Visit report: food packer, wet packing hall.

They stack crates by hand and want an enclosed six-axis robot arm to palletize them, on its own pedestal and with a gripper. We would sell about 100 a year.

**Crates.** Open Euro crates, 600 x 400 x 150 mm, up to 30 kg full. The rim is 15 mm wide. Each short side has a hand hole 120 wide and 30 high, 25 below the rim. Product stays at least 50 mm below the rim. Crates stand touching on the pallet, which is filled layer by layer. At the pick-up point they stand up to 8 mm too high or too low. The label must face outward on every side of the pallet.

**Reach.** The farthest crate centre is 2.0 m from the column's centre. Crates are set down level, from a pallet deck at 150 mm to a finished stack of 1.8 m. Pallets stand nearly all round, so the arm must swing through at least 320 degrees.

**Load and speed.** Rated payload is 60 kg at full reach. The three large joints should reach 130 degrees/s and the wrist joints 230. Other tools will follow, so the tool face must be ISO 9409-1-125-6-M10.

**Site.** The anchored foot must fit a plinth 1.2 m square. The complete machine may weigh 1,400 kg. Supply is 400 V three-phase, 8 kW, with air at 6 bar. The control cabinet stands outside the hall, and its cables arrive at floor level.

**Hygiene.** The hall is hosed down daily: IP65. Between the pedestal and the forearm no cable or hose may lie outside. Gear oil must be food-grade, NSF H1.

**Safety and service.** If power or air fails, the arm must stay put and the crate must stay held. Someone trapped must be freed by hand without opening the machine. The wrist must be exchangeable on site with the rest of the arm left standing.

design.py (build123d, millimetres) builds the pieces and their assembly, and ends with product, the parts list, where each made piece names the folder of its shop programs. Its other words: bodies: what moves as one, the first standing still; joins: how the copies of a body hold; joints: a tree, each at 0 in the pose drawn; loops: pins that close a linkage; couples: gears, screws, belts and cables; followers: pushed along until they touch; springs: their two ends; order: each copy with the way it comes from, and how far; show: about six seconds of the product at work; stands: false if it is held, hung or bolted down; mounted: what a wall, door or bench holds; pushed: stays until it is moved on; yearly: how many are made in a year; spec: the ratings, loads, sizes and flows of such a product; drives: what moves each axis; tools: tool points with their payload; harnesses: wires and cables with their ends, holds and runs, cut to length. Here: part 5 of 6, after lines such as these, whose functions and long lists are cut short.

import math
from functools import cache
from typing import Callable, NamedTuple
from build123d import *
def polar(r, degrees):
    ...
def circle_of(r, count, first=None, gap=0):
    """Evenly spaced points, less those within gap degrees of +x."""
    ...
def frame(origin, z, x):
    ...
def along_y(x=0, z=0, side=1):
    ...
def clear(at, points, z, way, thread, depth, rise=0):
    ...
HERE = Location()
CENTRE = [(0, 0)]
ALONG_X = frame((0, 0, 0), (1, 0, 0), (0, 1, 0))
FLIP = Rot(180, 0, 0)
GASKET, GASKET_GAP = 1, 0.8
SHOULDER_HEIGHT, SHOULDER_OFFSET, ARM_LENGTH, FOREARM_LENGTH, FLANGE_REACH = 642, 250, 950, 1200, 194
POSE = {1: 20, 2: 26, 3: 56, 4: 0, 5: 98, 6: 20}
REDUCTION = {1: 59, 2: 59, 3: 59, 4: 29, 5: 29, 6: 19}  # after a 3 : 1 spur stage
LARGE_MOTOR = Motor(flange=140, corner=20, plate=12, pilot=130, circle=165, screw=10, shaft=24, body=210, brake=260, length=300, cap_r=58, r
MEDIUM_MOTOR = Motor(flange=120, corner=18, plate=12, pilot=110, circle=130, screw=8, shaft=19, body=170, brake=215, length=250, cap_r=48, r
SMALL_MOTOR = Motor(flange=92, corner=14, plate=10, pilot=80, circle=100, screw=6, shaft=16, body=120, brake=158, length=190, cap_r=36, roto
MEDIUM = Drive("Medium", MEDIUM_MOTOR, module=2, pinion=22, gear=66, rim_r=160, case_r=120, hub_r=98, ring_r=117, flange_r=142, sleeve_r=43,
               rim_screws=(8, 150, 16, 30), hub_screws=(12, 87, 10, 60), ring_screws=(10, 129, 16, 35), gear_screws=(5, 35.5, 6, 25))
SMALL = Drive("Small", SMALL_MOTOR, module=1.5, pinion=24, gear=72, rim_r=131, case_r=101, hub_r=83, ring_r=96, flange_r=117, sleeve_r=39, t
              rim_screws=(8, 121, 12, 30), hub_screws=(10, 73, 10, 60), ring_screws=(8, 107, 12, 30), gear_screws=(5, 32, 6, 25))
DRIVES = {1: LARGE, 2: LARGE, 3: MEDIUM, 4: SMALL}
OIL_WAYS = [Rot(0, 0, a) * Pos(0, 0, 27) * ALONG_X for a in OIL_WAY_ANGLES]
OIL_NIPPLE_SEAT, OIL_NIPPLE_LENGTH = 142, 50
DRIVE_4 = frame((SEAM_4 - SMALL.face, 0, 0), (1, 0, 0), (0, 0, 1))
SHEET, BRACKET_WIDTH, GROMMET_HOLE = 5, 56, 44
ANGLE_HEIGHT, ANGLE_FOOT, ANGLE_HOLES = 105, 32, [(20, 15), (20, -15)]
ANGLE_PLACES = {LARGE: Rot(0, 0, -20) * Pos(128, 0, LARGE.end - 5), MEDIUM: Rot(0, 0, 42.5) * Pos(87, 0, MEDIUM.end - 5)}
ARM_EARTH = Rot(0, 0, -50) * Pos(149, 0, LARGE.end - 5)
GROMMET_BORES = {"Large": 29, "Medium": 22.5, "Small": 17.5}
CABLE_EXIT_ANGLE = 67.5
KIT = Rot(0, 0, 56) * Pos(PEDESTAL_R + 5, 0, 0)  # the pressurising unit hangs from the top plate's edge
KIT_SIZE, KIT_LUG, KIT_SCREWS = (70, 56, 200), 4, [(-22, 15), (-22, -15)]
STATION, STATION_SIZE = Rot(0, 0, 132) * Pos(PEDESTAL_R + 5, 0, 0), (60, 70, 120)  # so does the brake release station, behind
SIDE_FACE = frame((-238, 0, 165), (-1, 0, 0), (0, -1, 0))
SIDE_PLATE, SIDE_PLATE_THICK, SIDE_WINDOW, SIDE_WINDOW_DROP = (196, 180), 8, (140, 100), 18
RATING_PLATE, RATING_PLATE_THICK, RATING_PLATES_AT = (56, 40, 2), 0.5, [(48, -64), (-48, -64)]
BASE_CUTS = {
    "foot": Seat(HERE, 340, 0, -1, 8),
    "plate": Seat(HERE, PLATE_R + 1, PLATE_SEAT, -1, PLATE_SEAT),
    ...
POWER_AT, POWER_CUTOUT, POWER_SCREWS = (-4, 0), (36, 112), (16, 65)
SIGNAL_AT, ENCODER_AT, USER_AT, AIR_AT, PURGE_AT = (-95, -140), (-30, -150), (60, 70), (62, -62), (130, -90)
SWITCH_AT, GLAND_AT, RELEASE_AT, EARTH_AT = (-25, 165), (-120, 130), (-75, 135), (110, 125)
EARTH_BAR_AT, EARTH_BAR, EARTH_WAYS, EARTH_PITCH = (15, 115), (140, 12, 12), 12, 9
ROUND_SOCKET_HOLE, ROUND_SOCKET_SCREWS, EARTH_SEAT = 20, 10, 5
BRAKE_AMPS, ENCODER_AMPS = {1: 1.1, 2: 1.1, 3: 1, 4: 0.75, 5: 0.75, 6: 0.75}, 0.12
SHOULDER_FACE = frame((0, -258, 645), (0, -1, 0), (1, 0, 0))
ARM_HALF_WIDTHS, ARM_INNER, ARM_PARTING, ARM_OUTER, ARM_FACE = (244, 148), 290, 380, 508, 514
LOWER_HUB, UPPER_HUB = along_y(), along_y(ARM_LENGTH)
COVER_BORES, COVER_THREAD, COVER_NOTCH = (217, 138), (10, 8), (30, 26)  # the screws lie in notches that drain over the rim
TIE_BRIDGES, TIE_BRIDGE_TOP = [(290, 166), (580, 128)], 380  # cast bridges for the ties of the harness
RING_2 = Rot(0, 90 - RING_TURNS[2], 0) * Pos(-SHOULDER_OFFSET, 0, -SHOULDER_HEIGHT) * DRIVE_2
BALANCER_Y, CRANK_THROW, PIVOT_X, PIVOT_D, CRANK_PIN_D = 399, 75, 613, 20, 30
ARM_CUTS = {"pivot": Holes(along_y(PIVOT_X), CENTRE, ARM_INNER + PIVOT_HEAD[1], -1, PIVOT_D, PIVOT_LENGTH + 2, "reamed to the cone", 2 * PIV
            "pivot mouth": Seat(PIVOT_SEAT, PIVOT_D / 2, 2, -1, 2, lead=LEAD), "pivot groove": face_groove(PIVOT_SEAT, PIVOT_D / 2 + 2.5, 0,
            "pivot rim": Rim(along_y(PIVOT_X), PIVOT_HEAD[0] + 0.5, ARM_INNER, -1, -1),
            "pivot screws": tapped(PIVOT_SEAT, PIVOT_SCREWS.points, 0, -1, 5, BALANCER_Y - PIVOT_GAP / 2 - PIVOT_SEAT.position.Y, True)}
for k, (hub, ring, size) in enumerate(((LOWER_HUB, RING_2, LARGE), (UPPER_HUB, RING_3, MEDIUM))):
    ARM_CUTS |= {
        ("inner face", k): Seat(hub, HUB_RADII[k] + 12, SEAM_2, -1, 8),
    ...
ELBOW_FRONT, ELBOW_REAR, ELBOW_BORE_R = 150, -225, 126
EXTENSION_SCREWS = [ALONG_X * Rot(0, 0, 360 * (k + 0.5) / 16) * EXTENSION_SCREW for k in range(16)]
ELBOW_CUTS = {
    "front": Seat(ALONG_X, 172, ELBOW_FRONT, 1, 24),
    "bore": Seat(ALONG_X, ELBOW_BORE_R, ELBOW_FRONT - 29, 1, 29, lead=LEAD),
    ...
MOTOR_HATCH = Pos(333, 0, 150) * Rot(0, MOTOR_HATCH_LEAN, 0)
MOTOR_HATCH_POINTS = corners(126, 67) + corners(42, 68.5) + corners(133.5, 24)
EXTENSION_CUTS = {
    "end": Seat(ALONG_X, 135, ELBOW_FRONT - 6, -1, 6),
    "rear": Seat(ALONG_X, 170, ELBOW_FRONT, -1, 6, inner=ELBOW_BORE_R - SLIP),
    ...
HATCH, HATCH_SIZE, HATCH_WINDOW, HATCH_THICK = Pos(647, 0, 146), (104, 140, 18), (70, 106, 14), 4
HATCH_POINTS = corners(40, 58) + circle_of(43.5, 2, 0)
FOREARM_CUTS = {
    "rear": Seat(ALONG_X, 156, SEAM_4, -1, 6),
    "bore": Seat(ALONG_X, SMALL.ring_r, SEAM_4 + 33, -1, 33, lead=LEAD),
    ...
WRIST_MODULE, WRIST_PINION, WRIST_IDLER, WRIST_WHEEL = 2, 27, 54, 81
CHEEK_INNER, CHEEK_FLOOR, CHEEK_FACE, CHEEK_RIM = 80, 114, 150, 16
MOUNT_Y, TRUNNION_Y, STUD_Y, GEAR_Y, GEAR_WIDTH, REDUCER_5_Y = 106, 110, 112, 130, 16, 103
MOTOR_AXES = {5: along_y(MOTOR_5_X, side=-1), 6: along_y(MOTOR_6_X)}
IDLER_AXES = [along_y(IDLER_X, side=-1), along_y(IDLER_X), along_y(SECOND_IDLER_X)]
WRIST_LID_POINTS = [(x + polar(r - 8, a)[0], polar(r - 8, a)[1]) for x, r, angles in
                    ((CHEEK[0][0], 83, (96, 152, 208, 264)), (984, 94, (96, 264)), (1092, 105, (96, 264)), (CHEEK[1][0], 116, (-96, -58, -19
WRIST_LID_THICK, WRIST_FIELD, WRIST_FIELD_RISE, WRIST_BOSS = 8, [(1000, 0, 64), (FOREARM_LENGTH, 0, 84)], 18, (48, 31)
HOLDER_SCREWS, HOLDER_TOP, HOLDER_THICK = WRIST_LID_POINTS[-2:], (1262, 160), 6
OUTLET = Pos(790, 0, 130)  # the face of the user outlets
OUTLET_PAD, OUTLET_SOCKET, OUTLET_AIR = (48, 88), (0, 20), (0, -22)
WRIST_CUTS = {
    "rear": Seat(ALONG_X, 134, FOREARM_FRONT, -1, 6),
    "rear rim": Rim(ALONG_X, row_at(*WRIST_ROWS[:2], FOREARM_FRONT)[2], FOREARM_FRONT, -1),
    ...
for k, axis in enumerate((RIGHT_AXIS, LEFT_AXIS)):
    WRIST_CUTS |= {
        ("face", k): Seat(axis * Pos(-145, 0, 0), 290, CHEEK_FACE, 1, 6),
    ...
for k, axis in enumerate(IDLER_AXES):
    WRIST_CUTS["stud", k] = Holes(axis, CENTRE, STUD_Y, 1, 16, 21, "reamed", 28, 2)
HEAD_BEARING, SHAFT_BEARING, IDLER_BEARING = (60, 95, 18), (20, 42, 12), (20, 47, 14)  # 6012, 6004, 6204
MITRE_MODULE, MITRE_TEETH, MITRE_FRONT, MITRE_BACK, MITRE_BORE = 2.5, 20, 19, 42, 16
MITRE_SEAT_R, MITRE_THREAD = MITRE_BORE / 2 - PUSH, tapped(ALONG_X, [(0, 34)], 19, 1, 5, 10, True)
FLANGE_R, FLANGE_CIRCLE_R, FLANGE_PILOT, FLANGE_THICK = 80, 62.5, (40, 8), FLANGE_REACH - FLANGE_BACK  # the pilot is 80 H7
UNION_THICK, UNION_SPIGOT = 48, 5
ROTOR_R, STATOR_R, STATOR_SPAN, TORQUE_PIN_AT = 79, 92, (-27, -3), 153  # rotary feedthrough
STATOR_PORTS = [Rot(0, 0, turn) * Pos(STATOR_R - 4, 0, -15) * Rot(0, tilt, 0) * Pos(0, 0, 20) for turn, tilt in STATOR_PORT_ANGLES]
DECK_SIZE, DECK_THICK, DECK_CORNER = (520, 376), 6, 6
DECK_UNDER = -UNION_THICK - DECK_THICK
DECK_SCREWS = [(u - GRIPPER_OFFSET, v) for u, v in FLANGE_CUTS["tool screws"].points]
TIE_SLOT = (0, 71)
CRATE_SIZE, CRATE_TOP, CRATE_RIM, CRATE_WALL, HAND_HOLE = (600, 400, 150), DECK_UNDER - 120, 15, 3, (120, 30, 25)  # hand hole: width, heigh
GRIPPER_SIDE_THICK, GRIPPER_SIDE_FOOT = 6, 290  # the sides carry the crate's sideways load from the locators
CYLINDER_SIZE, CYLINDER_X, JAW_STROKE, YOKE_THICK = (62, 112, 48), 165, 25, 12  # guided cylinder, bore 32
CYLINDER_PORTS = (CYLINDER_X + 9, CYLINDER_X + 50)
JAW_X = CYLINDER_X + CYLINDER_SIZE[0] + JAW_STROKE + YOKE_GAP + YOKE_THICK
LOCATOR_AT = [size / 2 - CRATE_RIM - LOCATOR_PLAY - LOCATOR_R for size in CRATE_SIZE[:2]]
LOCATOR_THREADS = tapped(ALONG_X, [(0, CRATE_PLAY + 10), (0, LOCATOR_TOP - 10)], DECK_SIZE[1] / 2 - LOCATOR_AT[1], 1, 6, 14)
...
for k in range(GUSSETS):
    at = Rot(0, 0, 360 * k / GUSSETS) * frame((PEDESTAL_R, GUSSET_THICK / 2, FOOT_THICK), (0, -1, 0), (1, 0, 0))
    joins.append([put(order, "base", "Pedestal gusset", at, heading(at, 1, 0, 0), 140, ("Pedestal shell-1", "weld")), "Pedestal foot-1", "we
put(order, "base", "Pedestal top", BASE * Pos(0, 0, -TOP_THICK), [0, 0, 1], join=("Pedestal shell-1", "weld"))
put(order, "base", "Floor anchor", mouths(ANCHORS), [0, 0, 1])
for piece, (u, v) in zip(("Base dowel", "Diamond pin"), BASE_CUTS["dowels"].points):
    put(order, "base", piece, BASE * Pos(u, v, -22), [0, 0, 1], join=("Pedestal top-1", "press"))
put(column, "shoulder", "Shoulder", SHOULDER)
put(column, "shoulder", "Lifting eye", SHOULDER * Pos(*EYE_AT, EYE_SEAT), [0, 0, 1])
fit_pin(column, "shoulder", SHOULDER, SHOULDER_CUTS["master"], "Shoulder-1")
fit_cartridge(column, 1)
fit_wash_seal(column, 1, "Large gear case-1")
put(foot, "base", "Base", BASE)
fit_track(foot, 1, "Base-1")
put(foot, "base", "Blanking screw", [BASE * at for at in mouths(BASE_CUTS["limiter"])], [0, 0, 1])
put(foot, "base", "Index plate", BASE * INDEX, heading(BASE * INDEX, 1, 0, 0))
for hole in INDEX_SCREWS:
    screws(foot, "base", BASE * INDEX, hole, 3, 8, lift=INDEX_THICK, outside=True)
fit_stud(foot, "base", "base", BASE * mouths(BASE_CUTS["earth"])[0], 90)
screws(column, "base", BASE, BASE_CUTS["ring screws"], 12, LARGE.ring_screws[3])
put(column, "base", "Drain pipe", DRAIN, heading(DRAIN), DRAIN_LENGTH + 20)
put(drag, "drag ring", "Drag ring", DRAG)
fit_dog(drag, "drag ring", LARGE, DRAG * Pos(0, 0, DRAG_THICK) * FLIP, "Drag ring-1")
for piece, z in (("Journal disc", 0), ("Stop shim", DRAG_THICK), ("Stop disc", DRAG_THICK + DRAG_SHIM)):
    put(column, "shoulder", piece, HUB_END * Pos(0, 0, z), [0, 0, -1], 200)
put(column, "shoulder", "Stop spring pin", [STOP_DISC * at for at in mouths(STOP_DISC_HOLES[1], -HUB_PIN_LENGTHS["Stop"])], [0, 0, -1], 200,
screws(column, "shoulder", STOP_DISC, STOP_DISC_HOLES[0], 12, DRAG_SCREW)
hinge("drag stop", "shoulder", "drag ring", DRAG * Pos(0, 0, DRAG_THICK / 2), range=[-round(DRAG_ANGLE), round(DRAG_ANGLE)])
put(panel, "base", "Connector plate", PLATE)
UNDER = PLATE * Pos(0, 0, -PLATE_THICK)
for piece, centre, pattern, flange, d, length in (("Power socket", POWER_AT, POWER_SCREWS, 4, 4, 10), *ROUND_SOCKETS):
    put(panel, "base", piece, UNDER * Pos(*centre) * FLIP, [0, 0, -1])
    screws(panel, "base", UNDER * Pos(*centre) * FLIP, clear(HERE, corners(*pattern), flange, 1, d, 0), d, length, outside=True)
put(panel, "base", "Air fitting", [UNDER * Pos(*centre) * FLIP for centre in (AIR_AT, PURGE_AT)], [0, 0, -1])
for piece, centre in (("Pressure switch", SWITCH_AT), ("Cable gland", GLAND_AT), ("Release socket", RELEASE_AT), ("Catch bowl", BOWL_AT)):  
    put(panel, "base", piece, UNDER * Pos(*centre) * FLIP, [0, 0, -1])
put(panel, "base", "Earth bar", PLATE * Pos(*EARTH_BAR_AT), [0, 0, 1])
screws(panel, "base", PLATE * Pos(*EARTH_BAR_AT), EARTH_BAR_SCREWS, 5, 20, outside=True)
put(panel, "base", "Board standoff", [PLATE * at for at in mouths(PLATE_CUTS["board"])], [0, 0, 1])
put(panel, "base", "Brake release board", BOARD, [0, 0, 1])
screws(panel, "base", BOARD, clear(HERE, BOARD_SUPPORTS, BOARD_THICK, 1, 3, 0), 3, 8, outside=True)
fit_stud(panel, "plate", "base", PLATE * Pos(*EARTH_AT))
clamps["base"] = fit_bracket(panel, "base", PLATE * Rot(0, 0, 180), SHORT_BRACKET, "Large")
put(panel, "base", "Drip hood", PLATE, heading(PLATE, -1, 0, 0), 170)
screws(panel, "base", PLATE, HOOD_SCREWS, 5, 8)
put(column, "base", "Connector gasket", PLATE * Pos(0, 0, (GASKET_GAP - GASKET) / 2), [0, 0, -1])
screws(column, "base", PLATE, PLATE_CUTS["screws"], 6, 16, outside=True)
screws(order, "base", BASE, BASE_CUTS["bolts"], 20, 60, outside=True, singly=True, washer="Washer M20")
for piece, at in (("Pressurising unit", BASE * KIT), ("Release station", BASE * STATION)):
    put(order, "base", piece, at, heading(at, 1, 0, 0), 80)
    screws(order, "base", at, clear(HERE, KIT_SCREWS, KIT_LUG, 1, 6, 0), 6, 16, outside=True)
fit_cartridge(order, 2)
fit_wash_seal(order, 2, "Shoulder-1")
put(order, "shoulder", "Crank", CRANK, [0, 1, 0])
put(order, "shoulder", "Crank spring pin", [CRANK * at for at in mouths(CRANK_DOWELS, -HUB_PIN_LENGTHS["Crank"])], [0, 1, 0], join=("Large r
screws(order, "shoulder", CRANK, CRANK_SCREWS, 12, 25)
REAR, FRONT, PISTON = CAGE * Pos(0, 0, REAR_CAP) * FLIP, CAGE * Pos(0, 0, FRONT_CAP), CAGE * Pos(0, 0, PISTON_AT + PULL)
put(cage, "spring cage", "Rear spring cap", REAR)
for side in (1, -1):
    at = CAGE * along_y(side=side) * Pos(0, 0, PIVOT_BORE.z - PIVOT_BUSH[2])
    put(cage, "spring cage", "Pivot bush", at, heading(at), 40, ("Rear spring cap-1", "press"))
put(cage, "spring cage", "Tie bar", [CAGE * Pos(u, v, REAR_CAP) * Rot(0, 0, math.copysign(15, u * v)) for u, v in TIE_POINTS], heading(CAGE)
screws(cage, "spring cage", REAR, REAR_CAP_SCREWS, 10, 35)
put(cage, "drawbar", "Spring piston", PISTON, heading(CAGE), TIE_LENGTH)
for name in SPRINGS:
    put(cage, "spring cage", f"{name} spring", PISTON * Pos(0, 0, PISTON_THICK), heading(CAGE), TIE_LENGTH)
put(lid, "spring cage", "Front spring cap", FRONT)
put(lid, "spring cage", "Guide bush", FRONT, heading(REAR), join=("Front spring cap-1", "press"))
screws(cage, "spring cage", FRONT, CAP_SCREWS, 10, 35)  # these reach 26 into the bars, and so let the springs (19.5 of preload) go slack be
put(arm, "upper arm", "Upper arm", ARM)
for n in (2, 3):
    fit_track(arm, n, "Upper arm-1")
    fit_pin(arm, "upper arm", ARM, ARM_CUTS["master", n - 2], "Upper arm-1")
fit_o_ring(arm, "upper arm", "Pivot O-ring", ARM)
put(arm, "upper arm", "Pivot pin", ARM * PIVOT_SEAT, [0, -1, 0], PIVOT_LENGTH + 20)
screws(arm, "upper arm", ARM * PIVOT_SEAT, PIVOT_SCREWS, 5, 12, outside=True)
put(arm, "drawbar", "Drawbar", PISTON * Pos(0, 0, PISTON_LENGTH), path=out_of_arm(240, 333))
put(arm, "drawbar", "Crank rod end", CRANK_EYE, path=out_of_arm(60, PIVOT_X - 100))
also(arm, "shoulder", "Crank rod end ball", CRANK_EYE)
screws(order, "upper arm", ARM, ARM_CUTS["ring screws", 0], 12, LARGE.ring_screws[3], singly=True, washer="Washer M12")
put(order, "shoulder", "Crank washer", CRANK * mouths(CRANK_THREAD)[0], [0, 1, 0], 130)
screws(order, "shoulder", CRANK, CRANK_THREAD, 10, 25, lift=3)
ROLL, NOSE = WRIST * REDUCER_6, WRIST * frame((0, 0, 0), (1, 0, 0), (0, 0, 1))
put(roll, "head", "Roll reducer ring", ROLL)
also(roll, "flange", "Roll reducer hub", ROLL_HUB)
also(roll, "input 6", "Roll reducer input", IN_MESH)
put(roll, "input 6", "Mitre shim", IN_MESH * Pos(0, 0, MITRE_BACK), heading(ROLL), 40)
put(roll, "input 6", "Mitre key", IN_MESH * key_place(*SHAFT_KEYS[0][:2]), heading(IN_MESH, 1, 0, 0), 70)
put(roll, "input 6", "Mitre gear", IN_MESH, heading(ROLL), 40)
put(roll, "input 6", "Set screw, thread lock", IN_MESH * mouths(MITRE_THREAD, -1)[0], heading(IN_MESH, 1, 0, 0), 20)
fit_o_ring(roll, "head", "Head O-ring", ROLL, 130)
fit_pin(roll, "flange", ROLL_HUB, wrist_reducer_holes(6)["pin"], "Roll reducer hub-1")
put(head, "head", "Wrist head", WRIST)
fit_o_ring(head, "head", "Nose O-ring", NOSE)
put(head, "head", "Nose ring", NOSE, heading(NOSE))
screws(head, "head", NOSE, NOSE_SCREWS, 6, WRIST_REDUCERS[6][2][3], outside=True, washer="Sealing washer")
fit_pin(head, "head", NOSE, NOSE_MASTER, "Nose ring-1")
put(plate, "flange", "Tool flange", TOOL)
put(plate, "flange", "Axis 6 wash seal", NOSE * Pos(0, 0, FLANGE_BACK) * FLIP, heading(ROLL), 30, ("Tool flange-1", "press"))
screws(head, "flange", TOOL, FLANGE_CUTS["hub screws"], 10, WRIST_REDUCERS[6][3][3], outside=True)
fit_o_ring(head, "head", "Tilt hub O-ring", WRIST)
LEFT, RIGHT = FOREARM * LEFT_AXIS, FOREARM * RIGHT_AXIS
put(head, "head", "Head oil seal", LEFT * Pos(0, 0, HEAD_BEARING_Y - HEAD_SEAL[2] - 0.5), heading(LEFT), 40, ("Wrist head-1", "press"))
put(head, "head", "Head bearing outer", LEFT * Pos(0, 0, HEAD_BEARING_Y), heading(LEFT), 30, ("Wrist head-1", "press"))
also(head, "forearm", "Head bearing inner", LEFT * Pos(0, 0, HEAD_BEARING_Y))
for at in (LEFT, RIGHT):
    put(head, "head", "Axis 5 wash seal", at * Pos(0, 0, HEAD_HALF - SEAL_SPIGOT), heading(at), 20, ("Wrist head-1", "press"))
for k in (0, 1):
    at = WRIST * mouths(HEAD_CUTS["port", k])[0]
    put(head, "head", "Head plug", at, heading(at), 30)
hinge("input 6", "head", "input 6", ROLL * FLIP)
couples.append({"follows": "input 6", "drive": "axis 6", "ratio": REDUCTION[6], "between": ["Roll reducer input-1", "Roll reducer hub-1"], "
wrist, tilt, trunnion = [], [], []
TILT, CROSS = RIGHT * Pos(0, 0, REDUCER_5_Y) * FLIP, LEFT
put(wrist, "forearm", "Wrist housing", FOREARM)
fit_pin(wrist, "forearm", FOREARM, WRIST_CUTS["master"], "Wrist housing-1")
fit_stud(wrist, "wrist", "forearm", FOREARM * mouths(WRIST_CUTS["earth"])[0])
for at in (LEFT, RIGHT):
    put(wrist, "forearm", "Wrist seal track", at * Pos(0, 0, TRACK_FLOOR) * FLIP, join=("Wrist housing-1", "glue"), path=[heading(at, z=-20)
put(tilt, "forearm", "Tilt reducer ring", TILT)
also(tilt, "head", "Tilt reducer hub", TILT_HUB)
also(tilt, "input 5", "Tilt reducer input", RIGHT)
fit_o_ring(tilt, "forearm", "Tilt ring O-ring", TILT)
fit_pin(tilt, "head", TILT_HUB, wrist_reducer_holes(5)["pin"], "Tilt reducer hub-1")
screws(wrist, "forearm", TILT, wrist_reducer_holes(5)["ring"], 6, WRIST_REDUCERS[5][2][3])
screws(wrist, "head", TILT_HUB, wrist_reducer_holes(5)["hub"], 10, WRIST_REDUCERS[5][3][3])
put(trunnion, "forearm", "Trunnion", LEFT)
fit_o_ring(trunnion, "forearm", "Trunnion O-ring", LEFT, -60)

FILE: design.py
put(trunnion, "forearm", "Shaft seal", LEFT * Pos(0, 0, TRUNNION_TO - SHAFT_BEARING[2] - SHAFT_SEAL[2] - 1), heading(LEFT), 30, ("Trunnion-1", "press"))
for z, way in ((TRUNNION_FROM, -1), (TRUNNION_TO - SHAFT_BEARING[2], 1)):
    put(trunnion, "forearm", "Shaft bearing outer", LEFT * Pos(0, 0, z), heading(LEFT, z=way), 20, ("Trunnion-1", "press"))
    also(trunnion, "cross shaft", "Shaft bearing inner", LEFT * Pos(0, 0, z), ("Cross shaft-1", "press"))
put(trunnion, "cross shaft", "Cross shaft", CROSS, heading(RIGHT), 110)
put(trunnion, "cross shaft", "Mitre shim", CROSS * Pos(0, 0, MITRE_BACK), heading(RIGHT), 40)
for piece, (d, middle, _) in zip(("Mitre key", "Gear key"), SHAFT_KEYS):
    put(trunnion, "cross shaft", piece, CROSS * key_place(d, middle), heading(CROSS, 1, 0, 0), 70)
put(trunnion, "cross shaft", "Mitre gear", CROSS, heading(RIGHT), 40)
put(trunnion, "cross shaft", "Set screw, thread lock", CROSS * mouths(MITRE_THREAD, -1)[0], heading(CROSS, 1, 0, 0), 20)
fit_group(wrist, "trunnion", trunnion, heading(LEFT), 150)
screws(wrist, "forearm", LEFT, TRUNNION_SCREWS, 6, 20)
hinge("input 5", "forearm", "input 5", RIGHT * Pos(0, 0, REDUCER_5_Y))
hinge("cross shaft", "forearm", "cross shaft", LEFT * Pos(0, 0, CHEEK_INNER))
couples.append({"follows": "input 5", "drive": "axis 5", "ratio": REDUCTION[5], "between": ["Tilt reducer input-1", "Tilt reducer hub-1"], "unit": True})
# The cross shaft turns by the angle of axis 5 as well, so that the mitre gears stay in mesh, and motor 6 makes up for it
couples.append({"follows": "cross shaft", "drive": "input 6", "ratio": -1, "between": ["Mitre gear-2", "Mitre gear-1"]})
for n, axis, driven, shaft, idlers, sockets in ((5, RIGHT, "input 5", "Tilt reducer input-1", IDLER_AXES[:1], 135), (6, LEFT, "cross shaft", "Cross shaft-1", IDLER_AXES[1:], 180)):
    mount, at = [], FOREARM * MOTOR_AXES[n] * Pos(0, 0, MOUNT_Y)
    put(mount, "forearm", "Motor mount", at)
    for name in ("Mount O-ring", "Wrist motor O-ring"):
        fit_o_ring(mount, "forearm", name, at)
    motor_gear = fit_motor(mount, n, SMALL, "forearm", at, "Wrist pinion", 180 * len(idlers), sockets)
    fit_group(wrist, f"motor mount {n}", mount, heading(at), 250)
    screws(wrist, "forearm", at, MOUNT_CUTS[0], 6, 20, washer="Sealing washer")
    gear, teeth = put(wrist, driven, "Wrist gear", axis, heading(axis), 50), WRIST_WHEEL
    put(wrist, driven, "Circlip", axis * Pos(0, 0, CLIP_Y + 0.05), heading(axis), 20, (shaft, "snap"))
    for k, stud_axis in enumerate(idlers):
        at, idler = FOREARM * stud_axis, f"idler {n}{'ab'[k]}"
        stud, wheel = put(wrist, "forearm", "Idler stud", at, heading(at), 70, ("Wrist housing-1", "press")), []
        idler_gear = put(wheel, idler, "Idler gear", at * Rot(0, 0, k * 180 / WRIST_IDLER))
        put(wheel, idler, "Idler bearing outer", at * Pos(0, 0, CLIP_Y - IDLER_BEARING[2]), heading(at), 20, (idler_gear, "press"))
        also(wheel, "forearm", "Idler bearing inner", at * Pos(0, 0, CLIP_Y - IDLER_BEARING[2]), (stud, "press"))
        put(wheel, idler, "Bore circlip", at * Pos(0, 0, CLIP_Y + 0.05), heading(at), 20, (idler_gear, "snap"))
        fit_group(wrist, idler, wheel, heading(at), 40)
        put(wrist, "forearm", "Circlip", at * Pos(0, 0, CLIP_Y + 0.05), heading(at), 20, (stud, "snap"))
        hinge(idler, "forearm", idler, at * Pos(0, 0, GEAR_Y + GEAR_WIDTH / 2))
        couples.append({"follows": idler, "drive": driven, "ratio": -teeth / WRIST_IDLER, "between": [idler_gear, gear]})
        driven, gear, teeth = idler, idler_gear, WRIST_IDLER
    couples.append({"follows": f"motor {n} rotor", "drive": driven, "ratio": -teeth / WRIST_PINION, "between": [motor_gear, gear]})
    lid_screws = WRIST_COVER_CUTS["screws"]._replace(points=[p for p in WRIST_LID_POINTS if n == 6 or p not in HOLDER_SCREWS])
    fit_cover(wrist, "forearm", axis * Pos(-FOREARM_LENGTH, 0, CHEEK_FACE), "Wrist gasket", "Wrist cover", lid_screws, 6, 20)
    put(wrist, "forearm", "Oil plug", [axis * Pos(-FOREARM_LENGTH, 0, CHEEK_FACE + GASKET_GAP) * at for at in mouths(WRIST_COVER_CUTS["plugs"])], heading(axis), 30)
HOLDER = RIGHT * Pos(-FOREARM_LENGTH, 0, CHEEK_FACE + GASKET_GAP + WRIST_LID_THICK)
put(wrist, "forearm", "Hose holder", HOLDER, heading(HOLDER))
screws(wrist, "forearm", HOLDER, clear(HERE, HOLDER_SCREWS, HOLDER_THICK, 1, 6, 0), 6, 25, outside=True)
USER_OUTLET, AIR_OUTLET = FOREARM * OUTLET * Pos(*OUTLET_SOCKET), FOREARM * OUTLET * Pos(*OUTLET_AIR)
put(wrist, "forearm", "User socket", USER_OUTLET, heading(USER_OUTLET))
screws(wrist, "forearm", FOREARM, WRIST_CUTS["socket screws"], 3, 8, lift=3, outside=True)
put(wrist, "forearm", "Air fitting", AIR_OUTLET, heading(AIR_OUTLET))

# From the wrist backward: forearm, drive 4, extension, elbow, drive 3
BACK, cone, tube = heading(ELBOW, -1, 0, 0), [], []
CLAMP = FOREARM * ALONG_X * Pos(0, 0, FOREARM_CUTS["end"].z)
put(cone, "forearm", "Forearm", FOREARM)
fit_track(cone, 4, "Forearm-1")
for name in ("pin", "master"):
    fit_pin(cone, "forearm", FOREARM, FOREARM_CUTS[name], "Forearm-1")
fit_stud(cone, "forearm", "forearm", FOREARM * mouths(FOREARM_CUTS["earth"])[0])
fit_o_ring(cone, "forearm", "Forearm O-ring", FOREARM)
put(cone, "forearm", "Harness plate", CLAMP, heading(CLAMP))
screws(cone, "forearm", FOREARM, FOREARM_CUTS["clamp"], 6, 16, lift=SHEET)
clamps["forearm"] = fit_grommet(cone, "forearm", CLAMP * Pos(0, 0, SHEET), "Small", "Harness plate-1")
fit_group(wrist, "forearm", cone, BACK, 40)
screws(wrist, "forearm", FOREARM, FOREARM_CUTS["screws"], 10, 35, washer="Washer M10")
fit_group(wrist, "reducer 4", reducer_steps(4), BACK, 70)
screws(wrist, "forearm", CARTRIDGES[4][2], reducer_holes(SMALL)["ring"][0], 8, SMALL.ring_screws[3])
fit_case(wrist, 4)
put(tube, "elbow", "Extension", ELBOW)
fit_o_ring(tube, "elbow", "Extension O-ring", ELBOW)
fit_wash_seal(tube, 4, "Extension-1")
for name in ("pin", "master"):
    fit_pin(tube, "elbow", ELBOW, EXTENSION_CUTS[name], "Extension-1")
fit_group(wrist, "extension", tube, BACK, 420)
screws(wrist, "elbow", ELBOW, EXTENSION_CUTS["drive screws"], 8, SMALL.rim_screws[3], singly=True)
for at in OIL_WAYS:
    put(wrist, "elbow", "Oil nipple", ELBOW * DRIVE_4 * at * Pos(0, 0, OIL_NIPPLE_SEAT), heading(ELBOW * DRIVE_4 * at), 70)
put(wrist, "elbow", "Elbow", ELBOW, BACK, 60)
for k in range(len(EXTENSION_SCREWS)):
    screws(wrist, "elbow", ELBOW, ELBOW_CUTS["screw", k], 10, 45, washer="Washer M10")
fit_cartridge(wrist, 3)
fit_wash_seal(wrist, 3, "Elbow-1")
fit_pin(wrist, "elbow", ELBOW, ELBOW_CUTS["master"], "Elbow-1")
fit_group(order, "elbow and forearm", wrist, [0, -1, 0], 100)
screws(order, "upper arm", ARM, ARM_CUTS["ring screws", 1], 10, MEDIUM.ring_screws[3], singly=True, washer="Washer M10", inward=10)
for n in (2, 3):
    at = CARTRIDGES[n][2] * ANGLE_PLACES[DRIVES[n]]
    angle = put(order, "upper arm", "Harness angle", at, heading(at), 200)
    screws(order, "upper arm", at, clear(HERE, ANGLE_HOLES, SHEET, 1, 6, 0), 6, 12)
    clamps[f"ring {n}"] = fit_grommet(order, "upper arm", at * Pos(SHEET, 0, ANGLE_HEIGHT) * ALONG_X, "Medium", angle)
fit_stud(order, "upper arm", "upper arm", ARM * RING_2 * ARM_EARTH, 200)

# Covers
for k, (name, hub) in enumerate((("Lower", LOWER_HUB), ("Upper", UPPER_HUB))):
    at = ARM * hub * Pos(0, 0, ARM_FACE)
    fit_o_ring(order, "upper arm", f"{name} cover O-ring", ARM)
    put(order, "upper arm", f"{name} arm cover", at, [0, 1, 0])
    screws(order, "upper arm", at, arm_cover_cuts(k)["screws"], COVER_THREAD[k], 20, outside=True)
TAIL_FACE = frame((0, 0, 0), (-1, 0, 0), (0, -1, 0))
fit_cover(order, "elbow", ELBOW * Pos(ELBOW_REAR, 0, 0) * TAIL_FACE, "Elbow gasket", "Elbow cover", ELBOW_COVER_CUTS["screws"], 8, 20, TAIL_FACE.inverse())
fit_cover(order, "shoulder", SHOULDER * SHOULDER_FACE, "Shoulder gasket", "Shoulder cover", SHOULDER_COVER_CUTS["screws"], 8, 20)
fit_cover(order, "elbow", ELBOW * MOTOR_HATCH, "Extension gasket", "Extension cover", clear(HERE, MOTOR_HATCH_POINTS, HATCH_THICK, 1, 5, 0), 5, 12)
fit_cover(order, "forearm", FOREARM * HATCH, "Forearm gasket", "Forearm cover", clear(HERE, HATCH_POINTS, HATCH_THICK, 1, 5, 0), 5, 12)
fit_cover(order, "base", BASE * SIDE_FACE, "Side gasket", "Side plate", clear(HERE, BASE_CUTS["side screws"].points, SIDE_PLATE_THICK, 1, 6, 0), 6, 20)
put(order, "base", "Rating plate", [places["Side plate"][0] * Pos(*p, SIDE_PLATE_THICK) for p in RATING_PLATES_AT], heading(BASE * SIDE_FACE), join=("Side plate-1", "glue"))

# Gripper: TIG welded frame. The jaws stay out, their toes in the crate's hand holes: without current by the valve's spring, and without air by the cylinders' end locks.
hand, cushions, DECK = [], {}, GRIPPER * Pos(0, 0, DECK_UNDER)
VALVE = GRIPPER * Pos(*VALVE_AT, -UNION_THICK)
CYLINDERS = [DECK * Rot(0, 0, turn) * Pos(CYLINDER_X, 0, 0) for turn in (0, 180)]
put(hand, "flange", "Gripper deck", DECK)
for side in (1, -1):
    at = GRIPPER * frame((0, side * DECK_SIZE[1] / 2, 0), (0, side, 0), (-side, 0, 0))
    cheek = put(hand, "flange", "Gripper side", at, heading(at), join=("Gripper deck-1", "weld"))
    cushions[cheek] = GRIPPER * Pos(0, side * (DECK_SIZE[1] + GRIPPER_SIDE_THICK) / 2, CRATE_TOP)
    for x in (LOCATOR_AT[0], -LOCATOR_AT[0]):
        at = GRIPPER * Pos(x, side * LOCATOR_AT[1], CRATE_TOP) * Rot(0, 0, side * 90)
        put(hand, "flange", "Crate locator", at, heading(at, z=-1))
        screws(hand, "flange", at, LOCATOR_THREADS, 6, 16, lift=GRIPPER_SIDE_THICK, outside=True)
for cheek, at in cushions.items():
    put(hand, "flange", "Rim cushion", at, [0, 0, -1], 80, (cheek, "clamp"))
fit_stud(hand, "gripper", "flange", DECK * mouths(DECK_EARTH)[0])
put(hand, "flange", "Tool dowel", DECK * Pos(*DECK_DOWEL.points[0]), heading(DECK), join=("Gripper deck-1", "press"))
SENSOR = DECK * mouths(SENSOR_THREAD)[0]
put(hand, "flange", "Crate sensor", SENSOR, [0, 0, 1])
put(hand, "flange", "Valve box", VALVE, [0, 0, 1])
screws(hand, "flange", VALVE, VALVE_THREADS, 6, 16, lift=DECK_THICK, outside=True)
for jaw, at in zip(("front jaw", "rear jaw"), CYLINDERS):
    cylinder = put(hand, "flange", "Jaw cylinder body", at, [0, 0, -1], 140)
    rod = also(hand, jaw, "Jaw cylinder rod", at)
    screws(hand, "flange", at, CYLINDER_THREADS, 6, 16, lift=DECK_THICK, outside=True)
    put(hand, jaw, "Hook jaw", at * Pos(JAW_X - CYLINDER_X, 0, 0), heading(at, 1, 0, 0))
    screws(hand, jaw, at * Pos(JAW_X - CYLINDER_X, 0, 0), JAW_SCREWS, 6, 16, outside=True)
    joints.append({"name": jaw, "type": "slide", "on": "flange", "moves": jaw, "at": point(at, CYLINDER_SIZE[0], 0, -CYLINDER_SIZE[2] / 2), "axis": heading(at, -1, 0, 0), "range": [0, JAW_STROKE]})
    drives.append({"joint": jaw, "by": [cylinder, rod], "rated": 350, "peak": 480, "speed": 200})
put(order, "flange", "Tool dowel", TOOL * Pos(FLANGE_CIRCLE_R, 0, -12), [0, 0, -1], join=("Tool flange-1", "press"))
put(order, "flange", "Feedthrough rotor", TOOL * FLIP, [0, 0, -1])
UNION = NOSE * Pos(0, 0, FLANGE_REACH) * FLIP
also(order, "head", "Feedthrough stator", UNION)
put(order, "head", "Torque pin", NOSE * mouths(TORQUE_PIN_THREAD)[0], [0, 1, 0], 30)
fit_group(order, "gripper", hand, [0, 0, -1], 160)

screws(order, "flange", DECK, clear(HERE, DECK_SCREWS, 0, -1, 10, 0), 10, 70, outside=True)
put(order, "crate", "Crate", GRIPPER * Pos(0, 0, CRATE_TOP), [0, 0, -1], aside={name: heading(at, -JAW_STROKE, 0, 0) for jaw, at in zip(("front jaw", "rear jaw"), CYLINDERS) for name in bodies[jaw]})
# No guide joins crate and gripper: the crate stays on the pallet while the gripper lifts off it
joints.append({"name": "set down", "type": "slide", "on": "flange", "moves": "crate", "at": point(GRIPPER, z=CRATE_TOP), "axis": [0, 0, -1], "range": [0, 300], "loose": True,
               "after": {"front jaw": JAW_STROKE, "rear jaw": JAW_STROKE}})

hinge("balancer swing", "upper arm", "spring cage", ARM * along_y(PIVOT_X) * Pos(0, 0, BALANCER_Y))
joints.append({"name": "balancer stroke", "type": "slide", "on": "spring cage", "moves": "drawbar", "at": point(FRONT), "axis": heading(CAGE)})

# ---------------------------------------------------------------- Wiring
# Supplies, all from the controller's cabinet through the connector plate; the cabinet holds their fuses:
#   six servo drivers, 400 V three-phase, through the power socket: 17 A for motors 1 and 2, 9 A for motor 3, 3.5 A for motors 4 to 6, up to 2.5 times that for seconds;
#     these currents give 32, 16 and 5.5 N m up to 2,100, 2,400 and 3,000 rpm (7, 4 and 1.7 kW); above that the drivers weaken the field, up to 4,425 rpm
#   24 V, 6 A, behind the two contactors of the stop circuit, through the signal socket to J7 of the brake release board: the brakes, each switched again by Q1 to Q6
#   24 V, 2 A, the same way and always on: U1, which gives the encoders 5 V, 1 A; the pressure switch (J8); the release station (J10)
#   24 V, 1 A, through the user sockets and the feedthrough: the gripper's valve and its three sensors
#   air, 6 bar, through the air fittings: the jaw cylinders; 50 mbar from the pressurising unit: the inside of the arm
# A stop cuts the drivers, the brakes' supply and the six release lines. Before each start the controller reads CHECK, which tells of a shorted switch or wire, or a supply that stays on.
# By hand one brake at a time is released, at the station. Behind its button, one pole of the selector feeds that brake alone and the other closes its switch;
# diodes keep the feed off the common rail, so that each other brake stays cut at both its ends.
# Only the phases and earth wires are loose fine-stranded cores. Every extra-low-voltage circuit (brakes, encoders, user lines) runs in a thin torsion cable insulated for 600 V,
# whose earthed screen parts it from the phases. Each encoder also reports the winding's heat; the screens of brakes and encoders are earthed through the board's standoffs,
# those of the user lines through the user socket. Each earth wire has its own terminal on the earth bar, and base, upper arm, forearm, wrist and gripper each have a stud.


def end(copy, by, at, **more):
    """A cable's end: z points out of the socket, x along its row of pins."""
    return {"on": copy, "by": by, "at": point(at), "out": heading(at), "row": heading(at, 1, 0, 0)} | more


def solder_cups(copy, at, count):
    cups = circle_of(6.5, 12) + circle_of(3.3, 6) + CENTRE
    return end(copy, "solder", at, pins={str(k): point(at, *p) for k, p in enumerate(cups[:count], 1)})


def earth_ring(name, angle):
    copy, stud = studs[name]
    at = stud * Pos(0, 0, EARTH_SEAT)
    return {"on": copy, "by": "ring M6", "at": point(at), "out": heading(at, *polar(1, angle), 0), "row": heading(at)}


def cable(kind, d, start, finish, cores=None):
    return {"kind": kind, "d": d, "from": start, "to": finish} | ({"cores": [[net, str(k), str(k), colour, amps] for k, (net, colour, amps) in enumerate(cores, 1)]} if cores else {})


def led(at, *points):
    return [point(at, *p) for p in points]


LABELLED = "a numbered sleeve"
POWER_WIRES = {LARGE_MOTOR: (5.3, 17, "Powerpole 2x2"), MEDIUM_MOTOR: (2.5, 9, "Mega-Fit 2x2"), SMALL_MOTOR: (0.75, 3.5, "Mini-Fit 2x2")}  # section (5.3 is AWG 10), amps, plug
USER_CORES = [("USER_24V", "brown", 1), ("USER_0V", "blue", 1), ("PE", "green-yellow", 0), ("VALVE", "black", 0.1), ("FRONT_JAW", "white", 0.02), ("REAR_JAW", "grey", 0.02), ("CRATE", "pink", 0.02)]
USER_CONTACTS, BOND, SCREENED, DRAIN_WIRE = 19, "6 mm2 flex green-yellow", "screened torsion robot cable 600 V", ("SCREEN", "clear", 0)
USER_SIGNALS = USER_CORES[3:] + [(f"SPARE{k}", "violet", 0) for k in range(1, 11)]
# The lines through the arm: loose wires as (net, kind, amps), and cables as (kind, diameter, cores)
LINES = {"user": ([], [(f"3x0.34 {SCREENED}, its screen on the earth core", 4.4, USER_CORES[:3]), (f"4x2x0.08 twisted pair {SCREENED}", 4.4, [*USER_SIGNALS[:8], DRAIN_WIRE]),
                       (f"3x2x0.08 twisted pair {SCREENED}", 4, [*USER_SIGNALS[8:], DRAIN_WIRE])]),
         "air": ([], [("PU hose 5x3", 5, [])]),
         **{name: ([("PE", f"{section} mm2 flex 600 V green-yellow", 0)], []) for name, section in (("bond", 2.5), ("forearm bond", 1), ("wrist bond", 1))}}
for n, (_, _, motor) in encoders.items():
    section, amps, _ = POWER_WIRES[motor]
    phases = [(f"U{n}", "black", amps), (f"V{n}", "brown", amps), (f"W{n}", "grey", amps), ("PE", "green-yellow", 0)]
    LINES[f"motor {n}"] = [(net, f"{section} mm2 flex 600 V {colour}", load) for net, colour, load in phases], []
    LINES[f"encoder {n}"] = [], [(f"2x0.34 {SCREENED}", 4, [(f"BRAKE{n}_P", "red", BRAKE_AMPS[n]), (f"BRAKE{n}_N", "blue", BRAKE_AMPS[n]), DRAIN_WIRE]),
                                 (f"2x2x0.14 twisted pair {SCREENED}", 4, [("+5V", "brown", ENCODER_AMPS), ("GND", "white", ENCODER_AMPS), (f"ENC{n}_A", "green", 0.02), (f"ENC{n}_B", "yellow", 0.02), DRAIN_WIRE])]
WRIST_POWER, WRIST_SIGNALS = ([f"{kind} {n}" for n in (4, 5, 6)] for kind in ("motor", "encoder"))
PAIRS = {"elbow power": ("Mega-Fit 2x3", ["motor 3", "bond"]), "elbow signals": ("Micro-Fit 2x4", ["encoder 3"]), "wrist power": ("Mini-Fit 2x7", [*WRIST_POWER, "forearm bond", "wrist bond"]),
         "wrist signals": ("Micro-Fit 2x12", WRIST_SIGNALS), "user line": ("Micro-Fit 2x10", ["user"]), "air line": ("fitting", ["air"])}
for k, (x, z) in enumerate(TIE_BRIDGES, 1):
    clamps[f"bridge {k}"] = {"tie": "Upper arm-1", "at": point(ARM, x, TIE_BRIDGE_TOP + GROMMET_BORES["Medium"] / 2, z), "along": heading(ARM, 1, 0, 0)}
harnesses, open_lines = [], {}


def harness(name, after, *holds):
    harnesses.append({"name": name, "after": after, "ends": {}, "holds": {hold: clamps[hold] for hold in holds}, "runs": [], "wires": [], "cables": []})
    return harnesses[-1]


def contacts(name, line, first=1):
    wires, jacketed = LINES[line]
    return [(name, first + k) for k in range(len(wires) + sum(len(cores) for _, _, cores in jacketed) or 1)]


def close_line(h, line, pins):
    """Lays a line from where it was opened to these pins."""
    (wires, jacketed), pairs = LINES[line], list(zip(open_lines.pop(line), pins))
    h["wires"] += [[net, "{}.{}".format(*a), "{}.{}".format(*b), kind, amps] for (net, kind, amps), (a, b) in zip(wires, pairs)]
    left = iter(pairs[len(wires):])
    for kind, d, cores in jacketed:
        cores = [[net, str(a[1]), str(b[1]), colour, amps] for (net, colour, amps), (a, b) in zip(cores, left)]
        h["cables"].append(cable(kind, d, pairs[-1][0][0], pairs[-1][1][0]) | ({"cores": cores} if cores else {}))


def plug_pair(near, far, pair, body):
    """Where two harnesses part: the near one's housing sits in the link's panel."""
    (by, lines), name, first, (panel, windows) = PAIRS[pair], f"{body} {pair}", 1, plug_places[body]
    at = windows[list(PAIRS).index(pair)] if panel else windows
    for h, other, turn in ((near, far, FLIP), (far, near, HERE)):
        h["ends"][name] = {"by": by, "mates": f"{other['name']}.{name}", "at": point(at), "out": heading(at * turn), "row": heading(at, 1, 0, 0)} | ({"on": panel} if panel else {"body": body})
    for line in lines:
        pins = contacts(name, line, first)
        close_line(near, line, pins)
        open_lines[line], first = pins, first + len(pins)
    return name


def tied(*via):
    return {"via": list(via), "cover": "ties"}


def motor_branch(h, n, clamp, link, after, *ways):
    """The plugs of motor n; for its power and its signals, the free length from the clamp and the way."""
    encoder, at, motor = encoders[n]
    for line, by, socket, (length, *way) in zip((f"motor {n}", f"encoder {n}"), (POWER_WIRES[motor][2], "Micro-Fit 2x4"), motor_sockets(motor), ways):
        h["ends"][line] = end(encoder, by, at * socket, keyed=LABELLED, **({"after": after} if after else {}))
        h["runs"].append(tied(clamp, length, *led(link, *way), line))
        close_line(h, line, contacts(line, line))


# One harness for each sub-assembly. That of the base is made on the connector plate, and is drawn up through axis 1 as the plate goes on.
base_loom = harness("Base", "@connector plate", "base", "case 1")
arm_loom = harness("Arm", studs["upper arm"][0], "case 2", "ring 2", "bridge 1", "bridge 2", "ring 3", "case 3")
forearm_loom = harness("Forearm", clamps["case 4"]["by"], "case 4", "forearm")
outlet_loom = harness("Outlet", "Air fitting-3")
INSIDE, ON_BENCH = UNDER * Pos(0, 0, 12), {"after": clamps["base"]["by"]}
EARTH_TERMINALS = [PLATE * Pos(*EARTH_BAR_AT, EARTH_BAR[2]) * Pos((k - (EARTH_WAYS - 1) / 2) * EARTH_PITCH, 0) for k in range(EARTH_WAYS)]
POWER_PINS = {str(3 * n + k - 2): point(INSIDE, POWER_AT[0] + 9 * (k - 1), 16 * (n - 4)) for n in POSE for k in range(3)}
base_loom["ends"] |= {"drivers": end("Power socket-1", "ferrule", INSIDE * Pos(POWER_AT[0], -8), pins=POWER_PINS, **ON_BENCH),
                      "earths": end("Earth bar-1", "ferrule", EARTH_TERMINALS[4], pitch=EARTH_PITCH, **ON_BENCH),
                      "user": solder_cups("User socket-1", UNDER * Pos(*USER_AT, 10), USER_CONTACTS) | ON_BENCH, "air": end("Air fitting-1", "fitting", INSIDE * Pos(*AIR_AT), **ON_BENCH)}
open_lines |= {"user": contacts("user", "user"), "air": contacts("air", "air"), "bond": [("earths", 7)], "forearm bond": [("earths", 8)], "wrist bond": [("earths", 9)]}
for n, length in zip(POSE, (170, 160, 152, 155, 160, 170)):
    base_loom["ends"][f"board {n}"] = {"board": "Brake release board-1", "ref": f"J{n}", "keyed": LABELLED} | ON_BENCH
    base_loom["runs"].append([f"board {n}", length, "base"])
    open_lines |= {f"motor {n}": [("drivers", 3 * n + k - 2) for k in range(3)] + [("earths", n)], f"encoder {n}": contacts(f"board {n}", f"encoder {n}")}
base_loom["runs"] += [["drivers", 125, "base"], ["earths", 190, "base"], ["user", 175, "base"], ["air", 170, "base"], ["base", 600, "case 1"]]
motor_branch(base_loom, 1, "case 1", SHOULDER, None, (215, (-66, 10, 724)), (205, (-66, -10, 715)))
motor_branch(base_loom, 2, "case 1", SHOULDER, "@drive 2", (400, (14, -15, 745), (60, -90, 780), (120, -180, 750)), (385, (14, -10, 750), (65, -90, 785), (130, -165, 760)))
# Behind the shoulder's cover
for pair, near, far in zip(PAIRS, (250, 240, 220, 215, 215, 225), (355, 365, 370, 385, 400, 420)):
    name = plug_pair(base_loom, arm_loom, pair, "shoulder")
    base_loom["runs"].append(tied("case 1", near, *led(SHOULDER, (-20, -30, 725), (-25, -80, 710)), name))
    arm_loom["runs"].append(tied(name, far, *led(SHOULDER, (150, -125, 625), (240, -70, 625)), "case 2"))
arm_loom["runs"] += [["case 2", 560, *led(ARM, (0, 200, 0), (0, 380, 0)), "ring 2"], ["ring 2", 150, *led(ARM, (72, 405, 172)), "bond"],
                     {"via": ["ring 2", 290, *led(ARM, (135, 445, 178)), "bridge 1", 302, "bridge 2", 330, "ring 3"], "cover": "ties"},
                     ["ring 3", 455, *led(ELBOW, (0, 345, 0), (0, 205, 0)), "case 3"]]
arm_loom["ends"]["bond"] = earth_ring("upper arm", 50)
close_line(arm_loom, "bond", contacts("bond", "bond"))
motor_branch(arm_loom, 3, "case 3", ELBOW, None, (315, (-2, -40, 0), (-46, -118, -32)), (305, (0, -40, -2), (-32, -110, -46)))
# Behind the elbow's cover
for pair, near, far in zip(list(PAIRS)[2:], (230, 220, 210, 220), (255, 250, 255, 255)):
    name = plug_pair(arm_loom, forearm_loom, pair, "elbow")
    arm_loom["runs"].append(tied("case 3", near, *led(ELBOW, (-25, 0, 15), (-70, 0, 35)), name))
    forearm_loom["runs"].append(tied(name, far, *led(ELBOW, (50, 15, 115)), "case 4"))
forearm_loom["runs"] += [["case 4", 670, "forearm"], ["forearm", 155, "air"]]
forearm_loom["ends"]["air"] = end("Air fitting-3", "fitting", AIR_OUTLET * Pos(0, 0, -12) * FLIP, after="Air fitting-3")
close_line(forearm_loom, "air", contacts("air", "air"))
motor_branch(forearm_loom, 4, "case 4", ELBOW, None, (240, (235, -35, 12), (280, -70, 50)), (230, (235, -30, 25), (280, -65, 70)))
# The wrist is plugged while it is open from behind; its motors' leads are long enough to draw each motor out of its window
motor_branch(forearm_loom, 5, "forearm", FOREARM, "@motor mount 5", (350, (785, -45, 40), (850, -20, 70), (915, 55, 60)), (350, (785, -40, 50), (850, -10, 72), (925, 55, 66)))
motor_branch(forearm_loom, 6, "forearm", FOREARM, "@motor mount 6", (250, (775, 45, -35), (800, -25, -50)), (250, (770, 50, -20), (780, -20, -45)))
for name, angle, length in (("forearm", 270, 70), ("wrist", 270, 85)):
    forearm_loom["ends"][f"{name} bond"] = earth_ring(name, angle) | {"after": studs[name][0]}
    forearm_loom["runs"].append(["forearm", length, f"{name} bond"])
    close_line(forearm_loom, f"{name} bond", contacts(f"{name} bond", f"{name} bond"))
plug_places["forearm"] = None, FOREARM * Pos(780, 45, 35)
name = plug_pair(forearm_loom, outlet_loom, "user line", "forearm")
forearm_loom["runs"].append(["forearm", 104, name])
outlet_loom["ends"]["user"] = solder_cups("User socket-2", USER_OUTLET * Pos(0, 0, -10) * FLIP, USER_CONTACTS)
outlet_loom["runs"].append([name, 90, "user"])
close_line(outlet_loom, "user", contacts("user", "user"))

CONTROLLER_NETS = ["GND"] * 3 + ["+24V_BRAKE"] * 3 + ["+24V"] + [f"RELEASE{n}" for n in BRAKE_AMPS] + ["CHECK", "PRESSURE"]
ENCODER_NETS = [f"ENC{n}_{side}" for n in BRAKE_AMPS for side in "AB"]
STATION_COLOURS = dict(zip(BRAKE_AMPS, ("green", "yellow", "grey", "pink", "blue", "red")))
STATION_CORES = [("+24V_HAND", "brown", BRAKE_AMPS[1])] + [(f"FEED{n}", colour, BRAKE_AMPS[n]) for n, colour in STATION_COLOURS.items()] + [(f"SELECT{n}", f"white-{colour}", 0.01) for n, colour in STATION_COLOURS.items()]
SUPPLY_COLOURS = {"GND": "blue", "+24V": "red", "+24V_BRAKE": "orange"}


def plate_lead(name, start, finish, length, way, wires, cover=None, after=ON_BENCH["after"]):
    """A short lead on the connector plate; wires are (net, kind, amps)."""
    harnesses.append({"name": name, "after": after, "ends": {"start": start, "finish": finish}, "runs": [{"via": ["start", length, *led(PLATE, *way), "finish"]} | ({"cover": cover} if cover else {})],
                      "wires": [[net, f"start.{k}", f"finish.{k}", kind, amps] for k, (net, kind, amps) in enumerate(wires, 1)]})


def header(ref, **more):
    return {"board": "Brake release board-1", "ref": ref} | more


plate_lead("Controller lead", header("J7"), solder_cups("Signal socket-1", UNDER * Pos(*SIGNAL_AT, 10), len(CONTROLLER_NETS)), 175, [(-125, -94, 62)],
           [(net, f"AWG22 {SUPPLY_COLOURS.get(net, 'white')}", 2 if net in SUPPLY_COLOURS else 0.02) for net in CONTROLLER_NETS], "braid")
plate_lead("Encoder lead", header("J9"), solder_cups("Encoder socket-1", UNDER * Pos(*ENCODER_AT, 10), len(ENCODER_NETS)), 135, [(-70, -112, 45)],
           [(net, f"AWG26 {('green', 'yellow')[k % 2]}", 0.02) for k, net in enumerate(ENCODER_NETS)], "twisted")
plate_lead("Release lead", header("J10", fitted_in_place=True), end("Release socket-1", "lead", UNDER * Pos(*RELEASE_AT, 10), pitch=1), 110, [(-92, 105, 45)],
           [(net, f"AWG24 {colour}", amps) for net, colour, amps in STATION_CORES])
for name, terminal, finish, length, way, after in (("Socket", 9, end("Power socket-1", "ferrule", INSIDE * Pos(POWER_AT[0], 50)), 105, [], ON_BENCH["after"]),
                                                   ("Plate", 10, earth_ring("plate", 120), 97, [], ON_BENCH["after"]),
                                                   ("Base", 11, earth_ring("base", 250), 260, [(115, 100, 85)], "Connector gasket-1")):
    plate_lead(f"{name} bond", end("Earth bar-1", "ferrule", EARTH_TERMINALS[terminal]), finish, length, way, [("PE", BOND, 0)], after=after)
harnesses.append({
    "name": "Pressure switch lead", **ON_BENCH, "ends": {"input": header("J8", fitted_in_place=True), "switch": end("Pressure switch-1", "lead", UNDER * Pos(*SWITCH_AT, -36) * FLIP, pitch=2)},
    "holds": {"gland": {"by": "Cable gland-1", "at": point(UNDER, *GLAND_AT, -5), "along": [0, 0, 1]}},
    "runs": [["input", 135, *led(PLATE, (-135, 100, 50)), "gland", 180, *led(PLATE, (-72, 148, -85)), "switch"]],
    "cables": [cable("2x0.25 cable", 4, "input", "switch", [("+24V_LOGIC", "brown", 0.02), ("PRESSURE", "black", 0.02)])]})

harnesses.append({
    "name": "Release cable", "ends": {"station": end("Release station-1", "lead", BASE * STATION * Pos(STATION_SIZE[0] / 2, 0, -STATION_SIZE[2]) * FLIP, pitch=1),
                                      "plug": end("Release socket-1", "M12 17", UNDER * Pos(*RELEASE_AT, -12) * FLIP)},
    "runs": [["station", 1780, *led(Rot(0, 0, CABLE_EXIT_ANGLE), (420, 350, 300), (540, 170, 140), (400, 55, 140), (130, 60, 300)), "plug"]], "cables": [cable("grey 14x0.25 cable", 7.5, "station", "plug", STATION_CORES)]})

harnesses.append({
    "name": "Pressurising hose", "ends": {"unit": end("Pressurising unit-1", "fitting", BASE * KIT * Pos(KIT_SIZE[0] + 24, 0, -20) * ALONG_X), "arm": end("Air fitting-2", "fitting", UNDER * Pos(*PURGE_AT, -18) * FLIP)},
    "runs": [["unit", 2240, *led(BASE * KIT, (300, 0, -70), (320, 60, -450)), *led(Rot(0, 0, CABLE_EXIT_ANGLE), (620, -60, 60), (400, 0, 55), (150, -60, 250)), "arm"]], "cables": [cable("grey PU hose 8x6", 8, "unit", "arm")]})


def under_valve(u, v):
    return end("Valve box-1", "fitting", VALVE * Pos(u, v) * FLIP)


def box_side(v, z):
    return VALVE * frame((-VALVE_SIZE[0] / 2, v, z), (-1, 0, 0), (0, 1, 0))


# Two loops cross axis 5 and end on a feedthrough, which leaves axis 6 its whole range: led straight to the valve box, they would allow it about 90 degrees each way
harnesses.append({
    "name": "Wrist loops",
    "ends": {"plug": end("User socket-2", "M23 19", USER_OUTLET * Pos(0, 0, 20)), "air": end("Air fitting-3", "fitting", AIR_OUTLET * Pos(0, 0, 18)),
             "air port": end("Feedthrough stator-1", "fitting", UNION * STATOR_PORTS[0]), "socket": end("Feedthrough stator-1", "M12 8", UNION * STATOR_PORTS[1])},
    "holds": {"holder": {"tie": "Hose holder-1", "at": point(HOLDER, HOLDER_TOP[0], HOLDER_TOP[1] + 15, HOLDER_THICK / 2), "along": heading(HOLDER, 1, 0, 0)}},
    "runs": [["plug", 575, *led(FOREARM, (900, -30, 280)), "holder"], ["air", 565, *led(FOREARM, (900, -70, 240)), "holder"],
             {"via": ["holder", 900, *led(FOREARM, (1390, -90, 150), (1430, 80, 30), (1330, 200, -110)), "air port"], "cover": "conduit 13"},
             {"via": ["holder", 600, *led(FOREARM, (1360, -190, 115), (1315, -220, -25), (1225, -210, -135)), "socket"], "cover": "conduit 10"}],
    "cables": [cable("grey 7x0.34 robot cable", 6.4, "plug", "socket", USER_CORES), cable("grey PU hose 8x6", 8, "air", "air port")]})

for name, by, angle, v, length, kind, d, cores in (("Valve hose", "fitting", 18, -40, 150, "PU hose 8x6", 8, None), ("Valve cable", "M12 8", 36, -18, 82, "7x0.34 cable", 6.4, USER_CORES)):
    harnesses.append({"name": name, "runs": [["rotor", length, "box"]], "cables": [cable(kind, d, "rotor", "box", cores)],
                      "ends": {"rotor": end("Feedthrough rotor-1", by, TOOL * FLIP * Rot(0, 0, angle) * Pos(ROTOR_R, 0, 10 - UNION_THICK) * ALONG_X), "box": end("Valve box-1", by, box_side(v, 10))}})

harnesses.append({"name": "Gripper bond", "runs": [["box", 85, "stud"]], "wires": [["PE", "box.1", "stud.1", "1 mm2 flex green-yellow", 0]],
                  "ends": {"box": end("Valve box-1", "lead", VALVE * frame((-35, -VALVE_SIZE[1] / 2, 10), (0, -1, 0), (1, 0, 0))), "stud": earth_ring("gripper", 90)}})
# On the gripper: two hoses to each cylinder, and the three sensors' leads
PORTS = DECK * frame((0, CYLINDER_SIZE[1] / 2, -CYLINDER_SIZE[2] / 2 - 6), (0, 1, 0), (1, 0, 0))
for name, x in zip(("out", "in"), CYLINDER_PORTS):
    harnesses.append({"name": f"Front jaw {name} hose", "ends": {"box": under_valve(x - VALVE_AT[0], 24), "port": end("Jaw cylinder body-1", "fitting", PORTS * Pos(x, 0))},
                      "runs": [["box", 130, "port"]], "cables": [cable("PU hose 6x4", 6, "box", "port")]})
harnesses.append({
    "name": "Rear jaw hoses", "ends": {"box out": under_valve(-32, -4), "box in": under_valve(-32, 10)}
    | {f"port {name}": end("Jaw cylinder body-2", "fitting", PORTS * Pos(-x, 0)) for name, x in zip(("out", "in"), CYLINDER_PORTS)},
    "holds": {"tie": {"tie": "Gripper deck-1", "at": point(DECK, TIE_SLOT[0], TIE_SLOT[1] + 10, -6.5), "along": heading(DECK, -1, 0, 0)}},
    "runs": [["box out", 180, "tie", 205, "port out"], ["box in", 185, "tie", 252, "port in"]],
    "cables": [cable("PU hose 6x4", 6, f"box {name}", f"port {name}") for name in ("out", "in")]})
for net, copy, at, socket, length, way in (("FRONT_JAW", "Jaw cylinder body-1", CYLINDERS[0] * frame((0, 30, -10), (-1, 0, 0), (0, 1, 0)), box_side(8, 12), 245, [(90, 60, -24), (35, 108, -8)]),
                                           ("REAR_JAW", "Jaw cylinder body-2", CYLINDERS[1] * frame((0, -30, -30), (-1, 0, 0), (0, 1, 0)), box_side(30, 12), 330, [(-90, 75, -28), (-20, 135, 0)]),
                                           ("CRATE", "Crate sensor-1", SENSOR * Pos(0, 0, 16), VALVE * frame((35, -VALVE_SIZE[1] / 2, 44), (0, -1, 0), (1, 0, 0)), 125, [(238, -48, 50)])):
    harnesses.append({"name": f"{net.replace('_', ' ').capitalize()} sensor", "runs": [["sensor", length, *led(DECK, *way), "box"]],
                      "ends": {"box": end("Valve box-1", "M8 3", socket, keyed=LABELLED), "sensor": end(copy, "lead", at, pitch=1)},
                      "cables": [cable("3x0.14 cable", 3.2, "box", "sensor", [("USER_24V", "brown", 0.03), ("USER_0V", "blue", 0.03), (net, "black", 0.02)])]})


def carry(swing, lean, bend, turn, roll=0):
    return {"axis 1": swing, "axis 2": lean, "axis 3": bend, "axis 4": roll, "axis 5": -lean - bend, "axis 6": turn}


def copies(piece, part):
    return [place * part for place in places[piece]]


if __name__ == "__main__":
    assembly = Compound(children=[
        *copies("Pedestal foot", make_pedestal_foot()),  # Pedestal foot
        *copies("Pedestal shell", make_pedestal_shell()),  # Pedestal shell
        *copies("Pedestal gusset", make_pedestal_gusset()),  # Pedestal gusset
        *copies("Pedestal top", make_pedestal_top()),  # Pedestal top
        *copies("Shoulder", make_shoulder()),  # Shoulder
        *copies("Large centre gear", make_large_centre_gear()),  # Large centre gear
        *copies("Large gear case", make_large_gear_case()),  # Large gear case
        *copies("Large cable tube", make_large_cable_tube()),  # Large cable tube
        *copies("Large pinion", make_large_pinion()),  # Large pinion
        *copies("Tall harness bracket", make_tall_harness_bracket()),  # Tall harness bracket
        *copies("Base", make_base()),  # Base
        *copies("Connector plate", make_connector_plate()),  # Connector plate
        *copies("Brake release board", make_brake_release_board()),  # Brake release board
        *copies("Short harness bracket", make_short_harness_bracket()),  # Short harness bracket
        *copies("Connector gasket", make_connector_gasket()),  # Connector gasket
        *copies("Large stop dog", make_large_stop_dog()),  # Large stop dog
        *copies("Crank", make_crank()),  # Crank
        *copies("Rear spring cap", make_rear_spring_cap()),  # Rear spring cap
        *copies("Tie bar", make_tie_bar()),  # Tie bar
        *copies("Spring piston", make_spring_piston()),  # Spring piston
        *copies("Outer spring", make_outer_spring()),  # Outer spring
        *copies("Middle spring", make_middle_spring()),  # Middle spring
        *copies("Inner spring", make_inner_spring()),  # Inner spring
        *copies("Front spring cap", make_front_spring_cap()),  # Front spring cap
        *copies("Guide bush", make_guide_bush()),  # Guide bush
        *copies("Drawbar", make_drawbar()),  # Drawbar
        *copies("Upper arm", make_upper_arm()),  # Upper arm
        *copies("Pivot pin", make_pivot_pin()),  # Pivot pin
        *copies("Wrist head", make_wrist_head()),  # Wrist head
        *copies("Nose ring", make_nose_ring()),  # Nose ring
        *copies("Tool flange", make_tool_flange()),  # Tool flange
        *copies("Wrist housing", make_wrist_housing()),  # Wrist housing
        *copies("Trunnion", make_trunnion()),  # Trunnion
        *copies("Cross shaft", make_cross_shaft()),  # Cross shaft
        *copies("Motor mount", make_motor_mount()),  # Motor mount
        *copies("Wrist pinion", make_wrist_pinion()),  # Wrist pinion
        *copies("Wrist gear", make_wrist_gear()),  # Wrist gear
        *copies("Idler stud", make_idler_stud()),  # Idler stud
        *copies("Idler gear", make_idler_gear()),  # Idler gear
        *copies("Wrist gasket", make_wrist_gasket()),  # Wrist gasket
        *copies("Wrist cover", make_wrist_cover()),  # Wrist cover
        *copies("Hose holder", make_hose_holder()),  # Hose holder
        *copies("Forearm", make_forearm()),  # Forearm
        *copies("Harness plate", make_harness_plate()),  # Harness plate
        *copies("Small centre gear", make_small_centre_gear()),  # Small centre gear
        *copies("Small gear case", make_small_gear_case()),  # Small gear case
        *copies("Small cable tube", make_small_cable_tube()),  # Small cable tube
        *copies("Small pinion", make_small_pinion()),  # Small pinion
        *copies("Extension", make_extension()),  # Extension
        *copies("Elbow", make_elbow()),  # Elbow
        *copies("Medium centre gear", make_medium_centre_gear()),  # Medium centre gear
        *copies("Medium stop dog", make_medium_stop_dog()),  # Medium stop dog
        *copies("Medium gear case", make_medium_gear_case()),  # Medium gear case
        *copies("Medium cable tube", make_medium_cable_tube()),  # Medium cable tube
        *copies("Medium pinion", make_medium_pinion()),  # Medium pinion
        *copies("Harness angle", make_harness_angle()),  # Harness angle
        *copies("Lower arm cover", make_lower_arm_cover()),  # Lower arm cover
        *copies("Upper arm cover", make_upper_arm_cover()),  # Upper arm cover
        *copies("Elbow gasket", make_elbow_gasket()),  # Elbow gasket
        *copies("Elbow cover", make_elbow_cover()),  # Elbow cover
        *copies("Shoulder gasket", make_shoulder_gasket()),  # Shoulder gasket
        *copies("Shoulder cover", make_shoulder_cover()),  # Shoulder cover
        *copies("Side gasket", make_side_gasket()),  # Side gasket
        *copies("Side plate", make_side_plate()),  # Side plate
        *copies("Gripper deck", make_gripper_deck()),  # Gripper deck
        *copies("Gripper side", make_gripper_side()),  # Gripper side
        *copies("Hook jaw", make_hook_jaw()),  # Hook jaw
        *copies("Crate locator", make_crate_locator()),  # Crate locator
